Subject: Optical breadboard table with stand and shelf

Hello,

We equip university optics labs and small inspection rooms, and need an optical breadboard table: a flat board full of tapped holes on a four-legged stand, with a shelf for power supplies. We expect to take about 300 a year.

Customers already own the mounts, so the holes must be M6 at 25 mm pitch. Screws reach up to 20 mm below the surface and are tightened to 3 N m. Magnetic bases must hold anywhere on the top. We need at least 750 x 500 mm of hole pattern, and the table must stand in a bay of 1,000 x 700 mm. The surface should be 800 to 1,000 mm above the floor.

The top carries up to 130 kg and the shelf 25 kg. With the full load in the middle, the board may sag 0.1 mm against its corners. Unloaded, it should be flat within 0.2 mm either way over any 600 mm square. Floor vibration isn't your problem, as our rooms are on solid slabs, but a knock on the board should die away within half a second.

The rooms are at 18 to 28 °C. Water and isopropanol get spilled, and small screws get dropped. Whatever goes down a hole must stay where the user can get it out again. Floors are out of level by up to 20 mm under one table.

Two people carry each table upstairs, so no single lift may exceed 50 kg.

We want to pay no more than 2,500 dollars for a complete table. We know you as a light fabrication and machining shop with two fitters and no welding bay. Please keep hard tooling to parts that you need by the thousand.

Regards,
Purchasing, laboratory furniture

The designer's answer:

**1. What the table must resist**

I design for 1,500 N on the top and 300 N on the shelf, against 1,275 N and 245 N asked. Sag, not strength, governs the board. A plan size of 900 x 600 leaves 50 mm all round in the bay and holds 36 x 24 = 864 holes. The half-pitch border of 12.5 carries the grid on across two tables set side by side.

**2. A hollow board**

A 50 kg solid steel plate would be 11.8 mm thick. Over the 820 mm between leg centres it would sag 1,275 × 820³ / (48 × 200,000 × 600 × 11.8³/12) = 0.9 mm. Aluminium isn't magnetic.

I choose a sandwich 58 thick, with a 4 mm top skin, a 3 mm bottom skin and 51 between them. The skins' mid-planes are 54.5 apart, so EI = 200,000 × 600 × (4 × 3/7) × 54.5² = 6.1 × 10¹¹ N mm², and bending sag is 0.024 mm. With a 25 mm core, bending alone would take 0.09. Core shear comes on top.

**3. A magnetic top with 864 threads**

The top skin is stainless 430, which is magnetic and resists the spills. It also expands nearly like the carbon steel skin below. With 1.6 × 10⁻⁶ per °C between them, 10 °C bows the board by 1.6 × 10⁻⁵ / 54.5 × 600² / 8 = 0.01 mm over 600.

The price decides how the holes are made. Drilling and tapping on a mill is estimated at 1,100 dollars a skin, nearly half the table's price. Punching and tapping on the turret is estimated at 230. The turret can't countersink a hole that it taps, so brushing sinks the mouths to 6.5 and keeps burrs below the surface. That leaves 3.75 mm of thread. At 4 N m the screw pulls 4,000 / (0.2 × 6) = 3.3 kN, or about 60 N/mm² in the thread, where annealed 430 yields at about 120 in shear.

**4. Closing the holes**

Blind holes for 20 mm of screw would need about 24 mm of steel, which is 102 kg. Instead, each through hole gets a plastic cup 19 deep under the skin. A screw may go 22 below the surface, 1 mm short of the cup's floor.

Placing 864 single cups is too much work for two fitters, so twelve share one flange, and 72 strips do the job. They are PBT-GF30, bonded to the skin with elastic urethane. They carry no load.

**5. A core that follows the grid**

Bought honeycomb doesn't follow a 25 mm grid, so cups would land on its cell walls. I make the core from 0.25 galvanised strip on edge: 34 corrugated strips between 35 flat ones, at 25 pitch. Each half cell surrounds one cup. Corrugated crests meet on both sides of each inner flat strip and are bonded through it.

The cup flanges cross the corrugated flanks, so those have notches 13 x 2. Core and skin are thus bonded metal to metal, with 0.1 of epoxy.

**6. The rim**

The outer 116 cups sit in solid walls of sealed fibre board, 20.85 thick, which also support the skins' edges. The walls are 50.7 high against the core's 50.8, so the core sets the spacing. Bent steel covers close the corner joints.

**7. Letting a knock die**

Under the bottom skin I bond 0.5 mm of lossy rubber and a 1.5 mm steel sheet, both 720 x 500. As the board bends, the rubber shears. It lies outside the load path, and 10 mm inside the upper rails all round.

The estimate is a loss factor of 0.014 at 375 Hz. A knock then falls to 1% in 4.6 × 2 / (0.014 × 2π × 375) = 0.28 s. That is the board's bending alone. Its bounce on the pads and the stand's sway are slower, and their decay must be worked out before release.

**8. A stand without welding**

With no welding bay, a welded tube frame would be bought in and then straightened. I use anodised T-slot profile, cut and screwed.

Legs could be 40 or 80 square. For 100 N sideways, 25 N a leg over the 600 between rail levels, a 40 leg bends 25 × 600³ / (12 × 70,000 × 1.17 × 10⁵) = 0.055 mm. An 80 leg bends 0.004. I take 80.

The board rests on four 2 mm rubber pads on the leg tops, clear of the rails, and lifts off as a separate load.

On pads alone, at a friction of 0.5, the empty board would slide at 41 × 9.81 × 0.5 = 200 N. So an M8 x 12 cap screw stands in the inner core of each leg top, and its 13 mm head reaches up through a 15 mm hole in the bottom skin. The play of 1 mm all round takes up the frame's errors. If one head takes a push of 500 N, its thread bends to 500 × 3.5 / 26.6 = 66 N/mm². A longer screw would block the key holes, which cross the cores 16.5 below the top.

**9. Joints, shelf and feet**

- Each rail end is drawn against the leg by an M8 button screw and a plate behind the slot's lips. A key reaches the screw through a hole across the leg. At 15 N m it pulls 15,000 / (0.2 × 8) = 9.4 kN, and friction at 0.15 holds 1.4 kN. The shelf puts about 320 N on one joint at worst.
- The upper side rails are 80 x 40, lying flat, with two screws an end. The other rails are 40 x 40.
- The shelf is 18 mm MDF on the lower rails, notched round the legs.
- The bought M16 feet screw into 17 mm aluminium plates. They go 8 mm in and 59 mm out from the nominal setting with full thread.
- At 59 out, a 4 x 24 spring pin through the stud's end meets the plate. Without it the foot would screw right out, and a nut in its place would unscrew against the plate. The pin is driven in with retaining compound, and the plate loads it only crossways. At 20 N m on the foot that is 20,000 / (0.2 × 16) = 6.3 kN, and the pin shears at about 11.

**Making the pieces**

- Top skin: turret, from levelled sheet; brushed and passivated.
- Bottom skin and constraining sheet: laser-cut, round corners, painted where nothing is bonded.
- Corrugated strip: notched coil, then a press tool. At 10,200 a year it earns the tool. Flat strips are sheared. Both are phosphated for bonding.
- Cup strip: injection moulded, 21,600 a year, with tapered cups.
- Walls and shelf: routed and sealed; the shelf's inside corners keep the cutter's radius.
- Corner covers: laser, one bend, powder coat.
- Legs and rails: sawn, drilled and tapped in jigs. The extrusion's core holes are already tapping size.
- Foot plates: milled in two set-ups.
- Rubber pads and damping layer: steel-rule dies.
- Bought: levelling feet, lock nuts, spring pins, connector plates and screws. The feet's studs are cross-drilled in a jig and deburred.

**Assembly**

1. Lay the top skin face down on a flat platen. Bond on the cup strips in a template and test them for leaks while they can be reached.
2. Stack and bond the core in a comb that holds the 25 pitch.
3. Set the core over the cups, then add walls, corner covers and bottom skin. Cure under pressure, then bond on the damping layer and its sheet.
4. Put the four cap screws into each foot plate, as the foot's base will cover them. Screw in the foot with its lock nut and drive in the stop pin. Turn the foot out to make room for the key, and screw the plate to the leg.
5. Slide the lower rails down the leg slots with their screws loose, and tighten through the key holes.
6. Lower in the shelf, which can't go down flat once the upper rails are on.
7. Fit the upper rails, square the frame and tighten.
8. Stick on the pads, fit the cap screws in the leg tops, lower the board over their heads, level it and lock the feet.

**Check against the brief**

- M6 at 25: met. Hole pattern 875 x 575: met.
- Bay: met, 900 x 600 over everything.
- Height: met, 892 nominal, 884 to 951 over the feet's travel.
- Screw reach: met, 22. Tightening to 3 N m: met by calculation.
- Magnetic top: met, 4 mm of ferritic 430 over the whole plan.
- Top load and 0.1 sag: to be tested; estimated at 0.05 under 1,500 N with core shear.
- Shelf load: met by calculation; 300 N at mid-span of one long rail bends it 0.3 mm. Over the 520 between the rails, 300 mm of the shelf's width takes 300 × 520 / 4 / (300 × 18² / 6) = 2.4 N/mm², against about 20 for MDF.
- Flatness 0.2: to be tested. It rests on levelled sheet and the platen; the 10 °C between 18 and 28 °C adds about 0.01.
- Knock dying in 0.5 s: to be tested; estimated for bending only, not for bounce and sway.
- Spills and dropped screws: to be tested, for leaks on each board and for isopropanol on the urethane bond; the cups hold them for suction or a magnet.
- Floor 20 mm out: met, 67 of travel.
- 50 kg lift: met, board about 41 kg, stand about 39.
- 2,500 dollars: not costed. The turret-made skin, sawn profile and cups in strips serve it, but the parts and the two fitters' hours at 300 a year must still be added up.
- Hard tooling: met, a press tool for the corrugated strips and a mould for the cup strips. The rubber needs only cheap steel-rule dies.

Weak spots that stay open:

- A screw deeper than 22 can break a cup's seal. The buyer must be asked whether a depth marking on the board will do; the model has none.
- The notches soften the core somewhat. The sag must be recalculated with them, and the foil made thicker if it passes 0.1.

**Tipping**

Nor do I accept this one. Empty, the table tips at about 785 × 260 / 892 = 230 N at the top, and a person can push that hard. Safety against tipping is missed.

Brackets on the legs' inner sides must tie the stand to the slab. Still to be worked out are the anchors, for a person's push and the buyer's concrete, and a bracket that follows the feet's travel and clears their bases. The buyer must also agree to have the floor drilled.

The model that follows has no brackets yet, and no table may be released until it has them.

design.py (build123d, millimetres) builds the pieces and their assembly, and ends with product, the parts list, where each made piece names the folder of its shop programs. Its other words: bodies: what moves as one, the first standing still; joins: how the copies of a body hold; joints: a tree, each at 0 in the pose drawn; after: joints that move first; holds_by: the pair that keeps a setting, or hand, or load; stops: copies that meet at the end of a range; order: each copy with the way it comes from, and how far; show: about six seconds of the product at work; carries: the load of its use; yearly: how many are made in a year; spec: the ratings, loads, sizes and flows of such a product.

FILE: design.py
"""Optical breadboard, 900 x 600, with a sealed steel core, on a T-slot stand with a shelf."""
from build123d import *


# Board
LENGTH, WIDTH, BOARD_T = 900, 600, 58
TOP_T, BOTTOM_T = 4, 3
SKIN_R, SKIN_CHAMFER = 3, 0.3
GRID, TABLE_THREAD = 25, 6  # table holes M6 at 25, tapped through the whole skin, for 4 N m and 22 of screw at most
TABLE_SINK = 6.5  # the mouths are sunk by brushing, as the turret can't countersink and tap one hole
COLUMNS, ROWS = LENGTH // GRID, WIDTH // GRID
CORE_H = BOARD_T - TOP_T - BOTTOM_T

# Trussed honeycomb core: it runs from wall to wall, and each half cell holds one cup
FOIL_T = 0.25
BOND_LINE, CREST_BOND = 0.1, 0.1  # epoxy at the skins and between the strips, gauged by glass beads
STRIP_H = CORE_H - 2 * BOND_LINE
CELLS, CORE_STRIPS = ROWS - 2, COLUMNS - 2
CORE_W = CELLS * GRID
CREST, WAVE_R = 14, 2
WAVE_H = GRID - 2 * (FOIL_T + CREST_BOND)  # from crest to crest, in the middle of the foil

# Solid side walls: they carry the skins' rims, and are pocketed for the outermost ring of cups
WALL_INSET = 4
WALL_BOND = 0.15  # urethane adhesive; the walls stay lower than the core
WALL_T, WALL_H = GRID - WALL_INSET - WALL_BOND, CORE_H - 2 * WALL_BOND
POCKET, POCKET_DEPTH = 11, 21
POCKET_OFFSET = WALL_INSET + (WALL_T - GRID) / 2
COVER_LEG, COVER_T, COVER_R, COVER_GAP = 60, 1, 1, 0.3
COVER_H = CORE_H - 2 * COVER_GAP
WALL_X, WALL_Y = LENGTH / 2 - WALL_INSET, WIDTH / 2 - WALL_INSET
LONG_WALL, SHORT_WALL = 2 * (WALL_X - WALL_T), 2 * (WALL_Y - COVER_R)

# Sealing cups: moulded in strips on one flange, which is bonded to the flat skin with elastic urethane, two to a column of holes
STRIP_CUPS = ROWS // 2
CUP_MOUTH, CUP_FLOOR, CUP_DEPTH, CUP_WALL = 7.7, 7.1, 19, 1
FLANGE, FLANGE_T = 12, 1.5
DAM_W, DAM_H = 0.5, 0.1  # a ridge round each mouth sets the bond line and keeps adhesive from the thread
CHANNEL, CHANNEL_DEPTH = FLANGE + 1, 2  # clears the flange, so that core and walls are bonded to the skin itself

# Broadband damping: as the board bends or twists, lossy rubber shears between the bottom skin and a steel sheet
DAMPING_L, DAMPING_W, DAMPING_R, DAMPING_T, CONSTRAINING_T = 720, 500, 10, 0.5, 1.5  # lies within the frame's opening

# T-slot profile, series 40, slot 8, sawn from anodised lengths
MODULE, PROFILE_R, EDGE_R = 40, 3, 0.8
SLOT, LIP, SLOT_DEPTH = 8.2, 4.5, 12.2
SLOT_INSIDE, SLOT_SIDE = 20, 7.5  # width under the lips, and the depth at which it narrows
CORE_BORE, WEB, CORNER_VOID = 6.8, 2.8, 5
LEG, LEG_L, LEG_CHAMFER = 2 * MODULE, 760, 0.3
LONG_RAIL, SIDE_RAIL = LENGTH - 2 * LEG, WIDTH - 2 * LEG
RAIL_LEVELS = (140, LEG_L - MODULE / 2)  # rail axes above the leg's lower end
KEY_HOLE = 7

# Frame joints
SCREW, SCREW_L, SCREW_HOLE, TAP_DEPTH = 8, 25, 9, 22  # M8, tightened to 15 N m
CONNECTOR_T, CONNECTOR_W, CONNECTOR_L, CONNECTOR_R = 2.5, 17, 22, 1.5  # the profile system's standard fastener for slot 8
TAB_W, TAB_SPAN, TAB_H, TAB_BEND = 7.6, 36, 7.5, 2  # the tabs keep the rail from turning

# Feet, shelf and pads
PLATE_T, PLATE_CHAMFER = 17, 0.3  # for a whole diameter of thread
COUNTERBORE, COUNTERBORE_DEPTH, STUD_SINK = 15, 8.5, 17
FOOT_H = 55
SHELF_T, SHELF_GAP, SHELF_CHAMFER, SHELF_R = 18, 3, 1, 2
NOTCH_R = 4.5  # the router's cutter rounds the notches
PAD, PAD_T, PAD_R = 56, 2, 1.5  # lies on three of the leg's cores; the inner one holds the board's pin
PAD_ARM, PAD_SPAN = 16, 78  # its arms reach the outer walls between the slots, whose ends stay open
PIN_L, PIN_TAP, PIN_HOLE = 12, 15, 15  # cap screws whose heads locate the board; they end above the key holes
PIN_CUT = 12  # the pad's corner is cut away from here outward, clear of the head

# Bought levelling foot, M16 x 100 on a base of 80 with a rubber pad, and its ISO 4035 lock nut
LEVELLING_FOOT_M = 16  # thread diameter, M
LEVELLING_FOOT_PITCH = 2  # thread pitch
LEVELLING_FOOT_STUD = 100  # length of thread above the hexagon
LEVELLING_FOOT_D = 80  # base diameter
LEVELLING_FOOT_H = 39  # height from the floor to the hexagon's top
LEVELLING_FOOT_RIM = 5.2  # height of the base's rim
LEVELLING_FOOT_AF = 24  # hexagon for the spanner, across flats
LEVELLING_FOOT_HEX = 9  # height of the hexagon
LEVELLING_FOOT_BALL = 21  # ball diameter
LEVELLING_FOOT_PAD = 4  # thickness of the rubber pad under the base, 0 for none
STUD, STUD_PITCH, STUD_L = LEVELLING_FOOT_M, LEVELLING_FOOT_PITCH, LEVELLING_FOOT_STUD
STOP_PIN, STOP_PIN_L, STOP_PIN_END = 4, 24, 6  # spring pin across the stud, 6 below its tip: the foot's outer stop
NUT_AF, NUT_H = 24, 8  # a jam nut: the plate's thread carries the load

# Places
LEG_X, LEG_Y = (LENGTH - LEG) / 2, (WIDTH - LEG) / 2
LEG_Z = FOOT_H + PLATE_T
LOWER_Z, UPPER_Z = (LEG_Z + level for level in RAIL_LEVELS)
BOARD_Z = LEG_Z + LEG_L + PAD_T
CORE_Z = BOARD_Z + BOTTOM_T
HEIGHT = BOARD_Z + BOARD_T
CORNERS = [(1, 1, 0), (-1, 1, 90), (-1, -1, 180), (1, -1, 270)]  # side in x, side in y, turn
LEG_CORES = GridLocations(MODULE, MODULE, 2, 2).locations
STANDING = (Align.CENTER, Align.CENTER, Align.MIN)
HANGING = (Align.CENTER, Align.CENTER, Align.MAX)


def panel(length, width, radius, thickness, edge=0):
    with BuildPart() as sheet:
        with BuildSketch():
            RectangleRounded(length, width, radius)
        extrude(amount=thickness)
        if edge:
            chamfer(sheet.edges().filter_by(Plane.XY), edge)
    return sheet.part


def make_bottom_skin():
    with BuildPart() as skin:
        add(panel(LENGTH, WIDTH, SKIN_R, BOTTOM_T, SKIN_CHAMFER))
        with GridLocations(2 * LEG_X - MODULE, 2 * LEG_Y - MODULE, 2, 2):  # over the legs' inner cores
            Hole(PIN_HOLE / 2)
    return skin.part


def make_top_skin():
    with BuildPart() as skin:
        add(panel(LENGTH, WIDTH, SKIN_R, TOP_T, SKIN_CHAMFER))
        with Locations((0, 0, TOP_T)), GridLocations(GRID, GRID, COLUMNS, ROWS):
            CounterSinkHole(TABLE_THREAD / 2, TABLE_SINK / 2, TOP_T, 90)
    return skin.part


def make_damping_layer():
    return panel(DAMPING_L, DAMPING_W, DAMPING_R, DAMPING_T)


def make_constraining_sheet():
    return panel(DAMPING_L, DAMPING_W, DAMPING_R, CONSTRAINING_T)


def side_wall(length, cups):
    """Stands on edge with its pockets over the x axis and its outer face toward -y."""
    with BuildPart() as wall:
        with Locations((0, POCKET_OFFSET)):
            Box(length, WALL_T, WALL_H, align=STANDING)
        with Locations((0, 0, WALL_H)), GridLocations(GRID, 0, cups, 1):
            Hole(POCKET / 2, POCKET_DEPTH)
    return wall.part


def make_long_wall():
    with BuildPart() as wall:
        add(side_wall(LONG_WALL, CORE_STRIPS))
        with BuildSketch(Plane.XY.offset(WALL_H)):
            with Locations((0, WALL_T / 2)), GridLocations(GRID, 0, CORE_STRIPS, 1):
                SlotCenterToCenter(WALL_T, CHANNEL, rotation=90)
        extrude(amount=-CHANNEL_DEPTH, mode=Mode.SUBTRACT)
    return wall.part


def make_short_wall():
    with BuildPart() as wall:
        add(side_wall(SHORT_WALL, ROWS))
        with Locations((0, 0, WALL_H)):
            Box(SHORT_WALL, CHANNEL, CHANNEL_DEPTH, align=HANGING, mode=Mode.SUBTRACT)
    return wall.part


def make_truss_strip():
    with BuildPart() as truss:
        Box(CORE_W, FOIL_T, STRIP_H)
    return truss.part


def corrugation(length, height):
    """Foil on edge along x, in half hexagons that open to either side in turn."""
    bends = [((k + 0.5 - CELLS / 2) * GRID + side * CREST / 2, (-1) ** k * WAVE_H / 2) for k in range(CELLS) for side in (-1, 1)]
    with BuildPart() as wave:
        with BuildSketch():
            with BuildLine():
                FilletPolyline((-length / 2, WAVE_H / 2), *bends[1:-1], (length / 2, -WAVE_H / 2), radius=WAVE_R)
            trace(line_width=FOIL_T)
        extrude(amount=height / 2, both=True)
    return wave.part


def make_corrugated_strip():
    """Both edges are notched, as every second strip is turned over; the lower notches vent the cells."""
    with BuildPart() as strip:
        add(corrugation(CORE_W, STRIP_H))
        with Locations(Rot(), Rot(Y=180)), Locations((0, 0, STRIP_H / 2)):
            Box(CORE_W, CHANNEL, CHANNEL_DEPTH, align=HANGING, mode=Mode.SUBTRACT)
    return strip.part


def make_sealing_cup_strip():
    """A row of cups along x; the ridges bear on the top skin with z = 0."""
    with BuildPart() as strip:
        with BuildSketch(Plane.XY.offset(-DAM_H)):
            SlotCenterToCenter((STRIP_CUPS - 1) * GRID, FLANGE)
        extrude(amount=-FLANGE_T)
        with Locations((0, 0, -DAM_H)), GridLocations(GRID, 0, STRIP_CUPS, 1):
            Cone(CUP_FLOOR / 2 + CUP_WALL, CUP_MOUTH / 2 + CUP_WALL, CUP_DEPTH + CUP_WALL - DAM_H, align=HANGING)
        tips, roots = strip.edges(Select.LAST).filter_by(GeomType.CIRCLE).group_by(Axis.Z)
        chamfer(roots, CUP_WALL / 2)
        chamfer(tips, CUP_WALL)
        with GridLocations(GRID, 0, STRIP_CUPS, 1):
            Cylinder(CUP_MOUTH / 2 + DAM_W, DAM_H, align=HANGING)
            Cone(CUP_FLOOR / 2, CUP_MOUTH / 2, CUP_DEPTH, align=HANGING, mode=Mode.SUBTRACT)
        chamfer(strip.edges(Select.LAST).group_by(Axis.Z)[0], CUP_WALL / 2)
    return strip.part


def make_corner_cover():
    """The origin is the corner of the walls that it covers."""
    with BuildPart() as cover:
        with BuildSketch() as angle:
            with Locations((COVER_T, COVER_T)):
                Rectangle(COVER_LEG, COVER_LEG, align=Align.MAX)
            Rectangle(COVER_LEG, COVER_LEG, align=Align.MAX, mode=Mode.SUBTRACT)
            fillet(angle.vertices().sort_by_distance((COVER_T, COVER_T))[0], COVER_R + COVER_T)
            fillet(angle.vertices().sort_by_distance((0, 0))[0], COVER_R)
        extrude(amount=COVER_H)
    return cover.part


def profile(across, high):
    """The extruded section, so many modules across and high."""
    w, h = across * MODULE, high * MODULE
    floor = SLOT_INSIDE / 2 - (SLOT_DEPTH - SLOT_SIDE)
    slot = [(floor, -SLOT_DEPTH), (SLOT_INSIDE / 2, -SLOT_SIDE), (SLOT_INSIDE / 2, -LIP), (SLOT / 2, -LIP), (SLOT / 2, 0)]
    neck = (MODULE - SLOT_INSIDE) / 2 - WEB
    with BuildSketch() as section:
        RectangleRounded(w, h, PROFILE_R)
        for turn, face, count in [(0, h / 2, across), (90, w / 2, high), (180, h / 2, across), (270, w / 2, high)]:
            with Locations(Rot(Z=turn) * Pos(0, face)):
                with GridLocations(MODULE, 0, count, 1):
                    Polygon(*slot, *[(-x, y) for x, y in slot[::-1]], align=None, mode=Mode.SUBTRACT)
                if count == 2:  # the hollow between the cores
                    hollow = [(SLOT_DEPTH, -face), (SLOT_DEPTH, -SLOT_DEPTH - WEB / 2), (neck, -SLOT_SIDE - WEB / 2), (neck, -LIP)]
                    Polygon(*hollow, *[(-x, y) for x, y in hollow[::-1]], align=None, mode=Mode.SUBTRACT)
        with GridLocations(w - 2 * CORNER_VOID, h - 2 * CORNER_VOID, 2, 2):
            Rectangle(CORNER_VOID, CORNER_VOID, mode=Mode.SUBTRACT)
        fillet(section.vertices() - section.edges().filter_by(GeomType.CIRCLE).vertices(), EDGE_R)
        with GridLocations(MODULE, MODULE, across, high):
            Circle(CORE_BORE / 2, mode=Mode.SUBTRACT)
    return section.sketch


# Key holes (slot, level) cross the leg both ways, with one spare, so that it suits every corner
KEY_HOLES = [(MODULE / 2, RAIL_LEVELS[0]), (MODULE / 2, RAIL_LEVELS[1]), (-MODULE / 2, RAIL_LEVELS[1])]


def make_leg():
    with BuildPart() as leg:
        extrude(profile(2, 2), LEG_L)
        chamfer(leg.faces().sort_by(Axis.Z)[-1].outer_wire().edges(), LEG_CHAMFER)
        with Locations([Pos(0, slot, z) * Rot(Y=90) for slot, z in KEY_HOLES]):
            Hole(KEY_HOLE / 2)
        with Locations([Pos(slot, 0, z) * Rot(X=90) for slot, z in KEY_HOLES]):
            Hole(KEY_HOLE / 2)
        with Locations(*LEG_CORES):
            Cylinder(SCREW / 2, TAP_DEPTH, align=STANDING, mode=Mode.SUBTRACT)
        with Locations((-MODULE / 2, -MODULE / 2, LEG_L)):  # for the board's pin
            Cylinder(SCREW / 2, PIN_TAP, align=HANGING, mode=Mode.SUBTRACT)
    return leg.part


def rail(across, length):
    """A length of profile along z, about its middle, with its cores tapped at both ends."""
    with BuildPart() as bar:
        extrude(profile(across, 1), length / 2, both=True)
        with Locations((0, 0, (length - TAP_DEPTH) / 2), (0, 0, (TAP_DEPTH - length) / 2)), GridLocations(MODULE, 0, across, 1):
            Cylinder(SCREW / 2, TAP_DEPTH, mode=Mode.SUBTRACT)
    return bar.part


def make_long_rail():
    return rail(1, LONG_RAIL)


def make_lower_side_rail():
    return rail(1, SIDE_RAIL)


def make_upper_side_rail():
    return rail(2, SIDE_RAIL)  # lies flat, with a screw behind each key hole


def make_foot_plate():
    with BuildPart() as plate:
        with BuildSketch():
            RectangleRounded(LEG, LEG, PROFILE_R)
        extrude(amount=PLATE_T)
        chamfer(plate.edges().filter_by(Plane.XY), PLATE_CHAMFER)
        with Locations(Rot(X=180)):
            CounterSinkHole(STUD / 2, STUD_SINK / 2, counter_sink_angle=90)
            with Locations(*LEG_CORES):
                CounterBoreHole(SCREW_HOLE / 2, COUNTERBORE / 2, COUNTERBORE_DEPTH)
                CounterSinkHole(SCREW_HOLE / 2, COUNTERBORE / 2 + PLATE_CHAMFER, counter_sink_angle=90)
    return plate.part


def make_shelf():
    notch = LEG + SHELF_GAP
    with BuildPart() as shelf:
        with BuildSketch() as outline:
            Rectangle(LENGTH, WIDTH - 2 * notch)
            Rectangle(LENGTH - 2 * notch, WIDTH)
            fillet(outline.vertices().sort_by_distance((0, 0))[4:], SHELF_R)
            fillet(outline.vertices().sort_by_distance((0, 0))[:4], NOTCH_R)
        extrude(amount=SHELF_T)
        chamfer(shelf.edges().group_by(Axis.Z)[-1], SHELF_CHAMFER)
    return shelf.part


def make_seating_pad():
    with BuildPart() as pad:
        with BuildSketch() as outline:
            Rectangle(PAD, PAD)
            Rectangle(PAD_SPAN, PAD_ARM)
            Rectangle(PAD_ARM, PAD_SPAN)
            with Locations((-PIN_CUT, -PIN_CUT)):
                Rectangle(PAD, PAD, align=Align.MAX, mode=Mode.SUBTRACT)
            fillet(outline.vertices(), PAD_R)
        extrude(amount=PAD_T)
    return pad.part


# Bought parts
def make_connector_plate():
    """Bears behind the slot's lips with z = 0; the tabs reach down into the rail's slots."""
    with BuildPart() as plate:
        with BuildSketch(Plane.YZ) as bridge:
            with Locations((0, CONNECTOR_T)):
                Rectangle(TAB_SPAN, TAB_H + CONNECTOR_T, align=(Align.CENTER, Align.MAX))
            Rectangle(TAB_SPAN - 2 * CONNECTOR_T, TAB_H, align=(Align.CENTER, Align.MAX), mode=Mode.SUBTRACT)
            fillet(bridge.vertices().group_by(Axis.Y)[1], TAB_BEND)
            fillet(bridge.vertices().group_by(Axis.Y)[-1], TAB_BEND + CONNECTOR_T)
        extrude(amount=TAB_W / 2, both=True)
        Box(CONNECTOR_W, CONNECTOR_L, CONNECTOR_T, align=STANDING)
        fillet(plate.edges().filter_by(Axis.Z).sort_by_distance((0, 0, 0))[:4], CONNECTOR_R)
        Hole(SCREW_HOLE / 2)
    return plate.part


def make_levelling_foot_stud():
    ball = LEVELLING_FOOT_PAD + 3 + LEVELLING_FOOT_BALL / 2 - LEVELLING_FOOT_H
    with BuildPart() as stud:
        Cylinder(LEVELLING_FOOT_M / 2, LEVELLING_FOOT_STUD, align=(Align.CENTER, Align.CENTER, Align.MIN))
        chamfer(stud.edges().sort_by(Axis.Z)[-1], LEVELLING_FOOT_PITCH * 0.6)
        with BuildSketch():
            RegularPolygon(LEVELLING_FOOT_AF / 2, 6, major_radius=False)
        extrude(amount=-LEVELLING_FOOT_HEX)
        with Locations((0, 0, ball)):
            Sphere(LEVELLING_FOOT_BALL / 2)
            Cylinder(LEVELLING_FOOT_BALL * 0.29, -LEVELLING_FOOT_HEX - ball, align=(Align.CENTER, Align.CENTER, Align.MIN))
        with Locations(Pos(0, 0, LEVELLING_FOOT_STUD - STOP_PIN_END) * Rot(X=90)):  # drilled in house for the stop pin
            Cylinder(STOP_PIN / 2, 2 * LEVELLING_FOOT_M, mode=Mode.SUBTRACT)
    return stud.part


def make_levelling_foot_base():
    floor = -LEVELLING_FOOT_H
    ball = floor + LEVELLING_FOOT_PAD + 3 + LEVELLING_FOOT_BALL / 2
    top = ball + LEVELLING_FOOT_BALL * 0.24  # the socket closes over the ball and holds it
    with BuildPart() as base:
        with BuildSketch(Plane.XZ):
            with BuildLine():
                Polyline((0, floor + LEVELLING_FOOT_PAD), (LEVELLING_FOOT_D / 2, floor + LEVELLING_FOOT_PAD), (LEVELLING_FOOT_D / 2, floor + LEVELLING_FOOT_PAD + LEVELLING_FOOT_RIM), (LEVELLING_FOOT_BALL * 0.85, top - LEVELLING_FOOT_BALL * 0.2), (LEVELLING_FOOT_BALL * 0.72, top), (0, top), close=True)
            make_face()
        revolve(axis=Axis.Z)
        fillet(base.edges().filter_by(GeomType.CIRCLE).group_by(SortBy.RADIUS)[-1].sort_by(Axis.Z)[-1], LEVELLING_FOOT_RIM * 0.4)
        if LEVELLING_FOOT_PAD:  # the rubber pad, set in a little from the rim
            with Locations((0, 0, floor)):
                Cylinder(LEVELLING_FOOT_D / 2 - 1, LEVELLING_FOOT_PAD, align=(Align.CENTER, Align.CENTER, Align.MIN))
        with Locations((0, 0, ball)):
            Sphere(LEVELLING_FOOT_BALL / 2 + 0.1, mode=Mode.SUBTRACT)
    return base.part


def make_stop_pin():
    with BuildPart() as pin:
        Cylinder(STOP_PIN / 2, STOP_PIN_L)
    return pin.part


def make_lock_nut():
    with BuildPart() as nut:
        with BuildSketch():
            RegularPolygon(NUT_AF / 2, 6, major_radius=False)
        extrude(amount=NUT_H)
        Hole(STUD / 2)
    return nut.part


def socket_screw(head_d, head_h, head_r, key, length=SCREW_L):
    with BuildPart() as screw:
        Cylinder(head_d / 2, head_h, align=STANDING)
        fillet(screw.edges().sort_by(Axis.Z)[-1], head_r)
        Cylinder(SCREW / 2, length, align=HANGING)
        with BuildSketch(Plane.XY.offset(head_h)):
            RegularPolygon(key / 2, 6, major_radius=False)
        extrude(amount=-0.6 * head_h, mode=Mode.SUBTRACT)
    return screw.part


def make_button_screw():
    return socket_screw(head_d=14, head_h=4.4, head_r=3.8, key=5)  # ISO 7380


def make_cap_screw():
    return socket_screw(head_d=13, head_h=8, head_r=0.8, key=6)  # ISO 4762


def make_board_pin():
    return socket_screw(head_d=13, head_h=8, head_r=0.8, key=6, length=PIN_L)  # ISO 4762, its head is the pin


def rail_ends(places, across, length):
    """Where the connector plates of these rails bear in the legs."""
    return [place * Rot(Y=end) * Pos((k - (across - 1) / 2) * MODULE, 0, length / 2 + LIP)
            for place in places for end in (0, 180) for k in range(across)]


FEET = [Pos(sx * LEG_X, sy * LEG_Y) * Rot(Z=turn) for sx, sy, turn in CORNERS]
LONG_RAILS = [Pos(0, side * (WIDTH - MODULE) / 2, z) * Rot(90, 90, 0) for z in (LOWER_Z, UPPER_Z) for side in (-1, 1)]
LOWER_SIDES = [Pos(side * (LENGTH - MODULE) / 2, 0, LOWER_Z) * Rot(X=90) for side in (-1, 1)]
UPPER_SIDES = [Pos(side * LEG_X, 0, UPPER_Z) * Rot(X=90) for side in (-1, 1)]
CONNECTORS = rail_ends(LOWER_SIDES, 1, SIDE_RAIL) + rail_ends(LONG_RAILS, 1, LONG_RAIL) + rail_ends(UPPER_SIDES, 2, SIDE_RAIL)
WAVES = [Pos((k + 0.5 - CORE_STRIPS / 2) * GRID, 0, CORE_Z + CORE_H / 2) * Rot(0, 180 * k, 90) for k in range(CORE_STRIPS)]
CUP_ROWS = [place * Pos(Z=CORE_Z + CORE_H) * Rot(Z=90) for place in GridLocations(GRID, STRIP_CUPS * GRID, COLUMNS, ROWS // STRIP_CUPS)]
TRUSSES = [Pos((k - CORE_STRIPS / 2) * GRID, 0, CORE_Z + CORE_H / 2) * Rot(Z=90) for k in range(CORE_STRIPS + 1)]

if __name__ == "__main__":
    cups, wave, truss = make_sealing_cup_strip(), make_corrugated_strip(), make_truss_strip()
    leg, long_rail, connector, button = make_leg(), make_long_rail(), make_connector_plate(), make_button_screw()
    assembly = Compound(children=[
        *[foot * Pos(Z=LEG_Z) * leg for foot in FEET],  # Leg
        *[place * long_rail for place in LONG_RAILS],  # Long rail
        *[place * make_lower_side_rail() for place in LOWER_SIDES],  # Lower side rail
        *[place * make_upper_side_rail() for place in UPPER_SIDES],  # Upper side rail
        *[place * connector for place in CONNECTORS],  # Connector plate
        *[place * Pos(Z=CONNECTOR_T) * button for place in CONNECTORS],  # Button screw
        *[foot * Pos(Z=FOOT_H) * make_foot_plate() for foot in FEET],  # Foot plate
        *[foot * core * Pos(Z=FOOT_H + COUNTERBORE_DEPTH) * Rot(X=180) * make_cap_screw() for foot in FEET for core in LEG_CORES],  # Cap screw
        *[foot * Pos(Z=FOOT_H - NUT_H) * make_lock_nut() for foot in FEET],  # Lock nut
        *[foot * Pos(Z=LEVELLING_FOOT_H) * make_levelling_foot_stud() for foot in FEET],  # Foot stud
        *[foot * Pos(Z=LEVELLING_FOOT_H) * make_levelling_foot_base() for foot in FEET],  # Foot base
        *[foot * Pos(Z=LEVELLING_FOOT_H + STUD_L - STOP_PIN_END) * Rot(X=90) * make_stop_pin() for foot in FEET],  # Stop pin
        Pos(Z=LOWER_Z + MODULE / 2) * make_shelf(),  # Shelf-1
        *[foot * Pos(Z=LEG_Z + LEG_L) * make_seating_pad() for foot in FEET],  # Seating pad
        *[foot * Pos(-MODULE / 2, -MODULE / 2, LEG_Z + LEG_L) * make_board_pin() for foot in FEET],  # Board pin
        Pos(Z=BOARD_Z) * make_bottom_skin(),  # Bottom skin-1
        *[place * cups for place in CUP_ROWS],  # Sealing cup strip
        Pos(Z=CORE_Z + CORE_H) * make_top_skin(),  # Top skin-1
        *[place * wave for place in WAVES],  # Corrugated strip
        *[place * truss for place in TRUSSES],  # Truss strip
        Pos(Z=BOARD_Z - DAMPING_T) * make_damping_layer(),  # Damping layer-1
        Pos(Z=BOARD_Z - DAMPING_T - CONSTRAINING_T) * make_constraining_sheet(),  # Constraining sheet-1
        *[Rot(Z=turn) * Pos(0, (GRID - WIDTH) / 2, CORE_Z + WALL_BOND) * make_long_wall() for turn in (0, 180)],  # Long wall
        *[Rot(Z=turn) * Pos(0, (GRID - LENGTH) / 2, CORE_Z + WALL_BOND) * make_short_wall() for turn in (-90, 90)],  # Short wall
        *[Pos(sx * WALL_X, sy * WALL_Y, CORE_Z + COVER_GAP) * Rot(Z=turn) * make_corner_cover() for sx, sy, turn in CORNERS],  # Corner cover
    ])


def copies(name, count, first=1):
    return [f"{name}-{first + k}" for k in range(count)]


def put(names, way, travel):
    return {"put": names, "from": way, "travel": travel}


def leg_steps(k):
    """A plate gets its cap screws, then the foot with its nut and stop pin, and goes on the leg."""
    foot = [{"put": [f"Foot stud-{k}", f"Foot base-{k}"]}, put([f"Lock nut-{k}"], UP, STUD_L)]
    # The foot's base covers the cap screws, so they wait loose in the plate; the foot is turned out to make room for the key
    plate = [{"put": [f"Foot plate-{k}"]}, put(copies("Cap screw", 4, 4 * k - 3), DOWN, 2 * SCREW_L),
             {"group": f"foot {k}", "steps": foot}, put([f"@foot {k}"], DOWN, STUD_L),
             put([f"Stop pin-{k}"], FRONT if k % 2 else RIGHT, STOP_PIN_L)]
    return [{"group": f"leg {k}", "steps": [
                {"put": [f"Leg-{k}"]}, {"group": f"plate {k}", "steps": plate}, put([f"@plate {k}"], DOWN, STUD_L)]},
            put([f"@leg {k}"], UP, HEIGHT)]


def rail_steps(name, way, first, across=1):
    """A rail gets plates and screws at both ends, and slides down the legs' slots with them."""
    # The screws stay half a turn loose, and are tightened through the key holes once the rail is in place
    ends = [(first, way), (first + across, [-v for v in way])]
    steps = [put(copies(piece, across, n), side, 2 * SCREW_L) for n, side in ends for piece in ("Connector plate", "Button screw")]
    return [{"group": name, "steps": [{"put": [name]}, *steps]}, put([f"@{name}"], UP, LEG_L)]


UP, DOWN, RIGHT, LEFT, BACK, FRONT = [0, 0, 1], [0, 0, -1], [1, 0, 0], [-1, 0, 0], [0, 1, 0], [0, -1, 0]
FOUR = (1, 2, 3, 4)
CUPS = copies("Sealing cup strip", len(CUP_ROWS))
CORE = copies("Corrugated strip", CORE_STRIPS) + copies("Truss strip", CORE_STRIPS + 1)
WALLS = copies("Long wall", 2) + copies("Short wall", 2)
FOOT = "levelling foot M16 x 100, base 80, rubber pad, 800 kg"
BALL_Z = LEVELLING_FOOT_H - 21.5
TURN_IN = 360 * (FOOT_H - NUT_H - LEVELLING_FOOT_H) / STUD_PITCH  # until hexagon, nut and plate meet
TURN_OUT = 360 * (LEVELLING_FOOT_H + STUD_L - STOP_PIN_END - STOP_PIN / 2 - LEG_Z) / STUD_PITCH  # until the stop pin meets the plate; the stud still fills its thread

product = {
    "name": "Optical breadboard table with frame",
    "yearly": 300,
    "pieces": {
        **{name: {"folder": name.lower().replace(" ", "_"), "material": material, "finish": finish} for name, material, finish in [
            ("Top skin", "stainless steel 430", "stainless steel"),
            ("Bottom skin", "mild steel S235", "black paint"),
            ("Corrugated strip", "galvanised steel DX51D", "zinc steel"),
            ("Truss strip", "galvanised steel DX51D", "zinc steel"),
            ("Damping layer", "rubber NBR", "black rubber"),
            ("Constraining sheet", "steel DC01", "black paint"),
            ("Sealing cup strip", "PBT-GF30", "black plastic"),
            ("Long wall", "MDF", "black paint"),
            ("Short wall", "MDF", "black paint"),
            ("Corner cover", "steel DC01", "black paint"),
            ("Seating pad", "rubber NBR", "black rubber"),
            ("Leg", "aluminium 6063-T6", "anodised aluminium"),
            ("Long rail", "aluminium 6063-T6", "anodised aluminium"),
            ("Lower side rail", "aluminium 6063-T6", "anodised aluminium"),
            ("Upper side rail", "aluminium 6063-T6", "anodised aluminium"),
            ("Foot plate", "aluminium 6061-T6", "anodised aluminium"),
            ("Shelf", "MDF", "#221e24 paint")]},
        "Connector plate": {"bought": f"standard fastener plate for T-slot profile, slot 8, M{SCREW}, steel",
                            "material": "mild steel", "finish": "zinc steel", "grams": 10},
        "Button screw": {"bought": f"ISO7380 M{SCREW}x{SCREW_L}"},
        "Cap screw": {"bought": f"ISO4762 M{SCREW}x{SCREW_L}"},
        "Board pin": {"bought": f"ISO4762 M{SCREW}x{PIN_L}"},
        "Stop pin": {"bought": f"slotted spring pin {STOP_PIN} x {STOP_PIN_L}, heavy duty, zinc-plated steel",
                     "material": "zinc steel", "finish": "zinc steel", "grams": 1.5},
        "Lock nut": {"bought": f"ISO4035 M{STUD}"},
        "Foot stud": {"bought": FOOT, "material": "zinc steel", "finish": "zinc steel", "grams": 215.7,
                      "threads": [{"male": True, "d": STUD, "pitch": STUD_PITCH, "from": [0, 0, 0], "to": [0, 0, STUD_L]}]},
        "Foot base": {"bought": FOOT, "material": "PA6", "finish": "#dcdad4 plastic", "grams": 55.1},  # its pad is black rubber
    },
    "bodies": {"frame": ["Leg-1"],
               **{f"stud {k}": [f"Foot stud-{k}", f"Stop pin-{k}"] for k in FOUR},
               **{f"nut {k}": [f"Lock nut-{k}"] for k in FOUR},
               **{f"base {k}": [f"Foot base-{k}"] for k in FOUR}},
    "joins": [
        *[[cup, "Top skin-1", "glue"] for cup in CUPS],
        *[[piece, skin, "glue"] for piece in CORE + WALLS for skin in ("Top skin-1", "Bottom skin-1")],
        *[[f"Corrugated strip-{k}", f"Truss strip-{k + side}", "glue"] for k in range(1, CORE_STRIPS + 1) for side in (0, 1)],
        ["Short wall-1", "Truss strip-1", "glue"], ["Short wall-2", CORE[-1], "glue"],
        *[["Damping layer-1", steel, "glue"] for steel in ("Bottom skin-1", "Constraining sheet-1")],
        *[[long, short, "glue"] for long in WALLS[:2] for short in WALLS[2:]],
        *[[f"Corner cover-{k}", f"{wall} wall-{1 + (side > 0)}", "glue"]
          for k, (sx, sy, _) in zip(FOUR, CORNERS) for wall, side in [("Short", sx), ("Long", sy)]],
        *[[f"Seating pad-{k}", f"Leg-{k}", "glue"] for k in FOUR],
        *[[f"Stop pin-{k}", f"Foot stud-{k}", "glue"] for k in FOUR],  # driven in with retaining compound
        *[["Bottom skin-1", f"Seating pad-{k}", "rests"] for k in FOUR],
        *[["Shelf-1", lower, "rests"] for lower in copies("Long rail", 2) + copies("Lower side rail", 2)],
    ],
    "joints": [joint for k, foot in zip(FOUR, FEET) for joint in [
        # The base stays on the floor and the table rises, until the pin through the stud's end meets the plate
        {"name": f"level {k}", "type": "screw", "on": "frame", "moves": f"stud {k}", "at": foot.position + (0, 0, FOOT_H), "axis": UP,
         "pitch": STUD_PITCH, "range": [-TURN_OUT, TURN_IN], "after": {f"lock {k}": -TURN_IN},
         "holds_by": [f"Lock nut-{k}", f"Foot plate-{k}"]},
        # The nut runs from the stud's hexagon up to the plate at any setting; the range is that of the longest
        {"name": f"lock {k}", "type": "screw", "on": f"stud {k}", "moves": f"nut {k}", "at": foot.position + (0, 0, FOOT_H), "axis": UP,
         "pitch": STUD_PITCH, "range": [-TURN_IN, TURN_OUT], "after": {f"level {k}": -TURN_OUT},
         "holds_by": [f"Lock nut-{k}", f"Foot plate-{k}"]},
        {"name": f"swivel {k}", "type": "ball", "on": f"stud {k}", "moves": f"base {k}", "at": foot.position + (0, 0, BALL_Z), "axis": UP,
         "range": [-10, 10], "holds_by": "load"}]],  # the floor sets the tilt, and the table's weight keeps it
    "stops": [stop for k in FOUR for stop in [
        {"joint": f"level {k}", "at": TURN_IN, "between": [f"Lock nut-{k}", f"Foot plate-{k}"]},
        {"joint": f"level {k}", "at": -TURN_OUT, "between": [f"Stop pin-{k}", f"Foot plate-{k}"]},
        {"joint": f"lock {k}", "at": TURN_OUT, "between": [f"Lock nut-{k}", f"Foot plate-{k}"]},
        {"joint": f"lock {k}", "at": -TURN_IN, "between": [f"Lock nut-{k}", f"Foot stud-{k}"]}]],
    "order": [
        *[step for k in FOUR for step in leg_steps(k)],  # a jig holds the legs until the lower rails are tight
        *rail_steps("Lower side rail-1", FRONT, 1), *rail_steps("Lower side rail-2", FRONT, 3),
        *rail_steps("Long rail-1", RIGHT, 5), *rail_steps("Long rail-2", RIGHT, 7),
        put(["Shelf-1"], UP, LEG_L),
        *rail_steps("Long rail-3", RIGHT, 9), *rail_steps("Long rail-4", RIGHT, 11),
        *rail_steps("Upper side rail-1", FRONT, 13, 2), *rail_steps("Upper side rail-2", FRONT, 17, 2),
        put(copies("Seating pad", 4), UP, MODULE),
        put(copies("Board pin", 4), UP, MODULE),
        {"group": "board", "steps": [  # built face down on a platen and turned over once cured
            {"put": ["Top skin-1"]}, put(CUPS, DOWN, GRID),  # a template on the skin's edges holds the cups over the holes
            {"group": "core", "steps": [  # stacked in a comb that holds the pitch of the holes
                {"put": ["Truss strip-1"]},
                *[put([name], RIGHT, GRID) for k in range(1, CORE_STRIPS + 1) for name in (f"Corrugated strip-{k}", f"Truss strip-{k + 1}")]]},
            *[put(names, DOWN, BOARD_T) for names in (["@core"], WALLS[:2], WALLS[2:], copies("Corner cover", 4),
                                                     ["Bottom skin-1"], ["Damping layer-1"], ["Constraining sheet-1"])]]},
        put(["@board"], UP, BOARD_T),
    ],
    "show": [{"move": {f"{joint} {k}": turn}, "seconds": 0.8}
             for k in (3, 4) for joint, turn in [("lock", -TURN_IN), ("level", TURN_IN), ("level", 0), ("lock", 0)]],
    "carries": [{"on": ["Top skin-1"], "newtons": 1500}, {"on": ["Shelf-1"], "newtons": 300}],
    "spec": {"size": [LENGTH, WIDTH, HEIGHT], "grams": 80000, "range_c": [15, 30],
             "mates": [["Top skin-1", "table holes M6", [GRID / 2, GRID / 2, HEIGHT], UP]]},
}
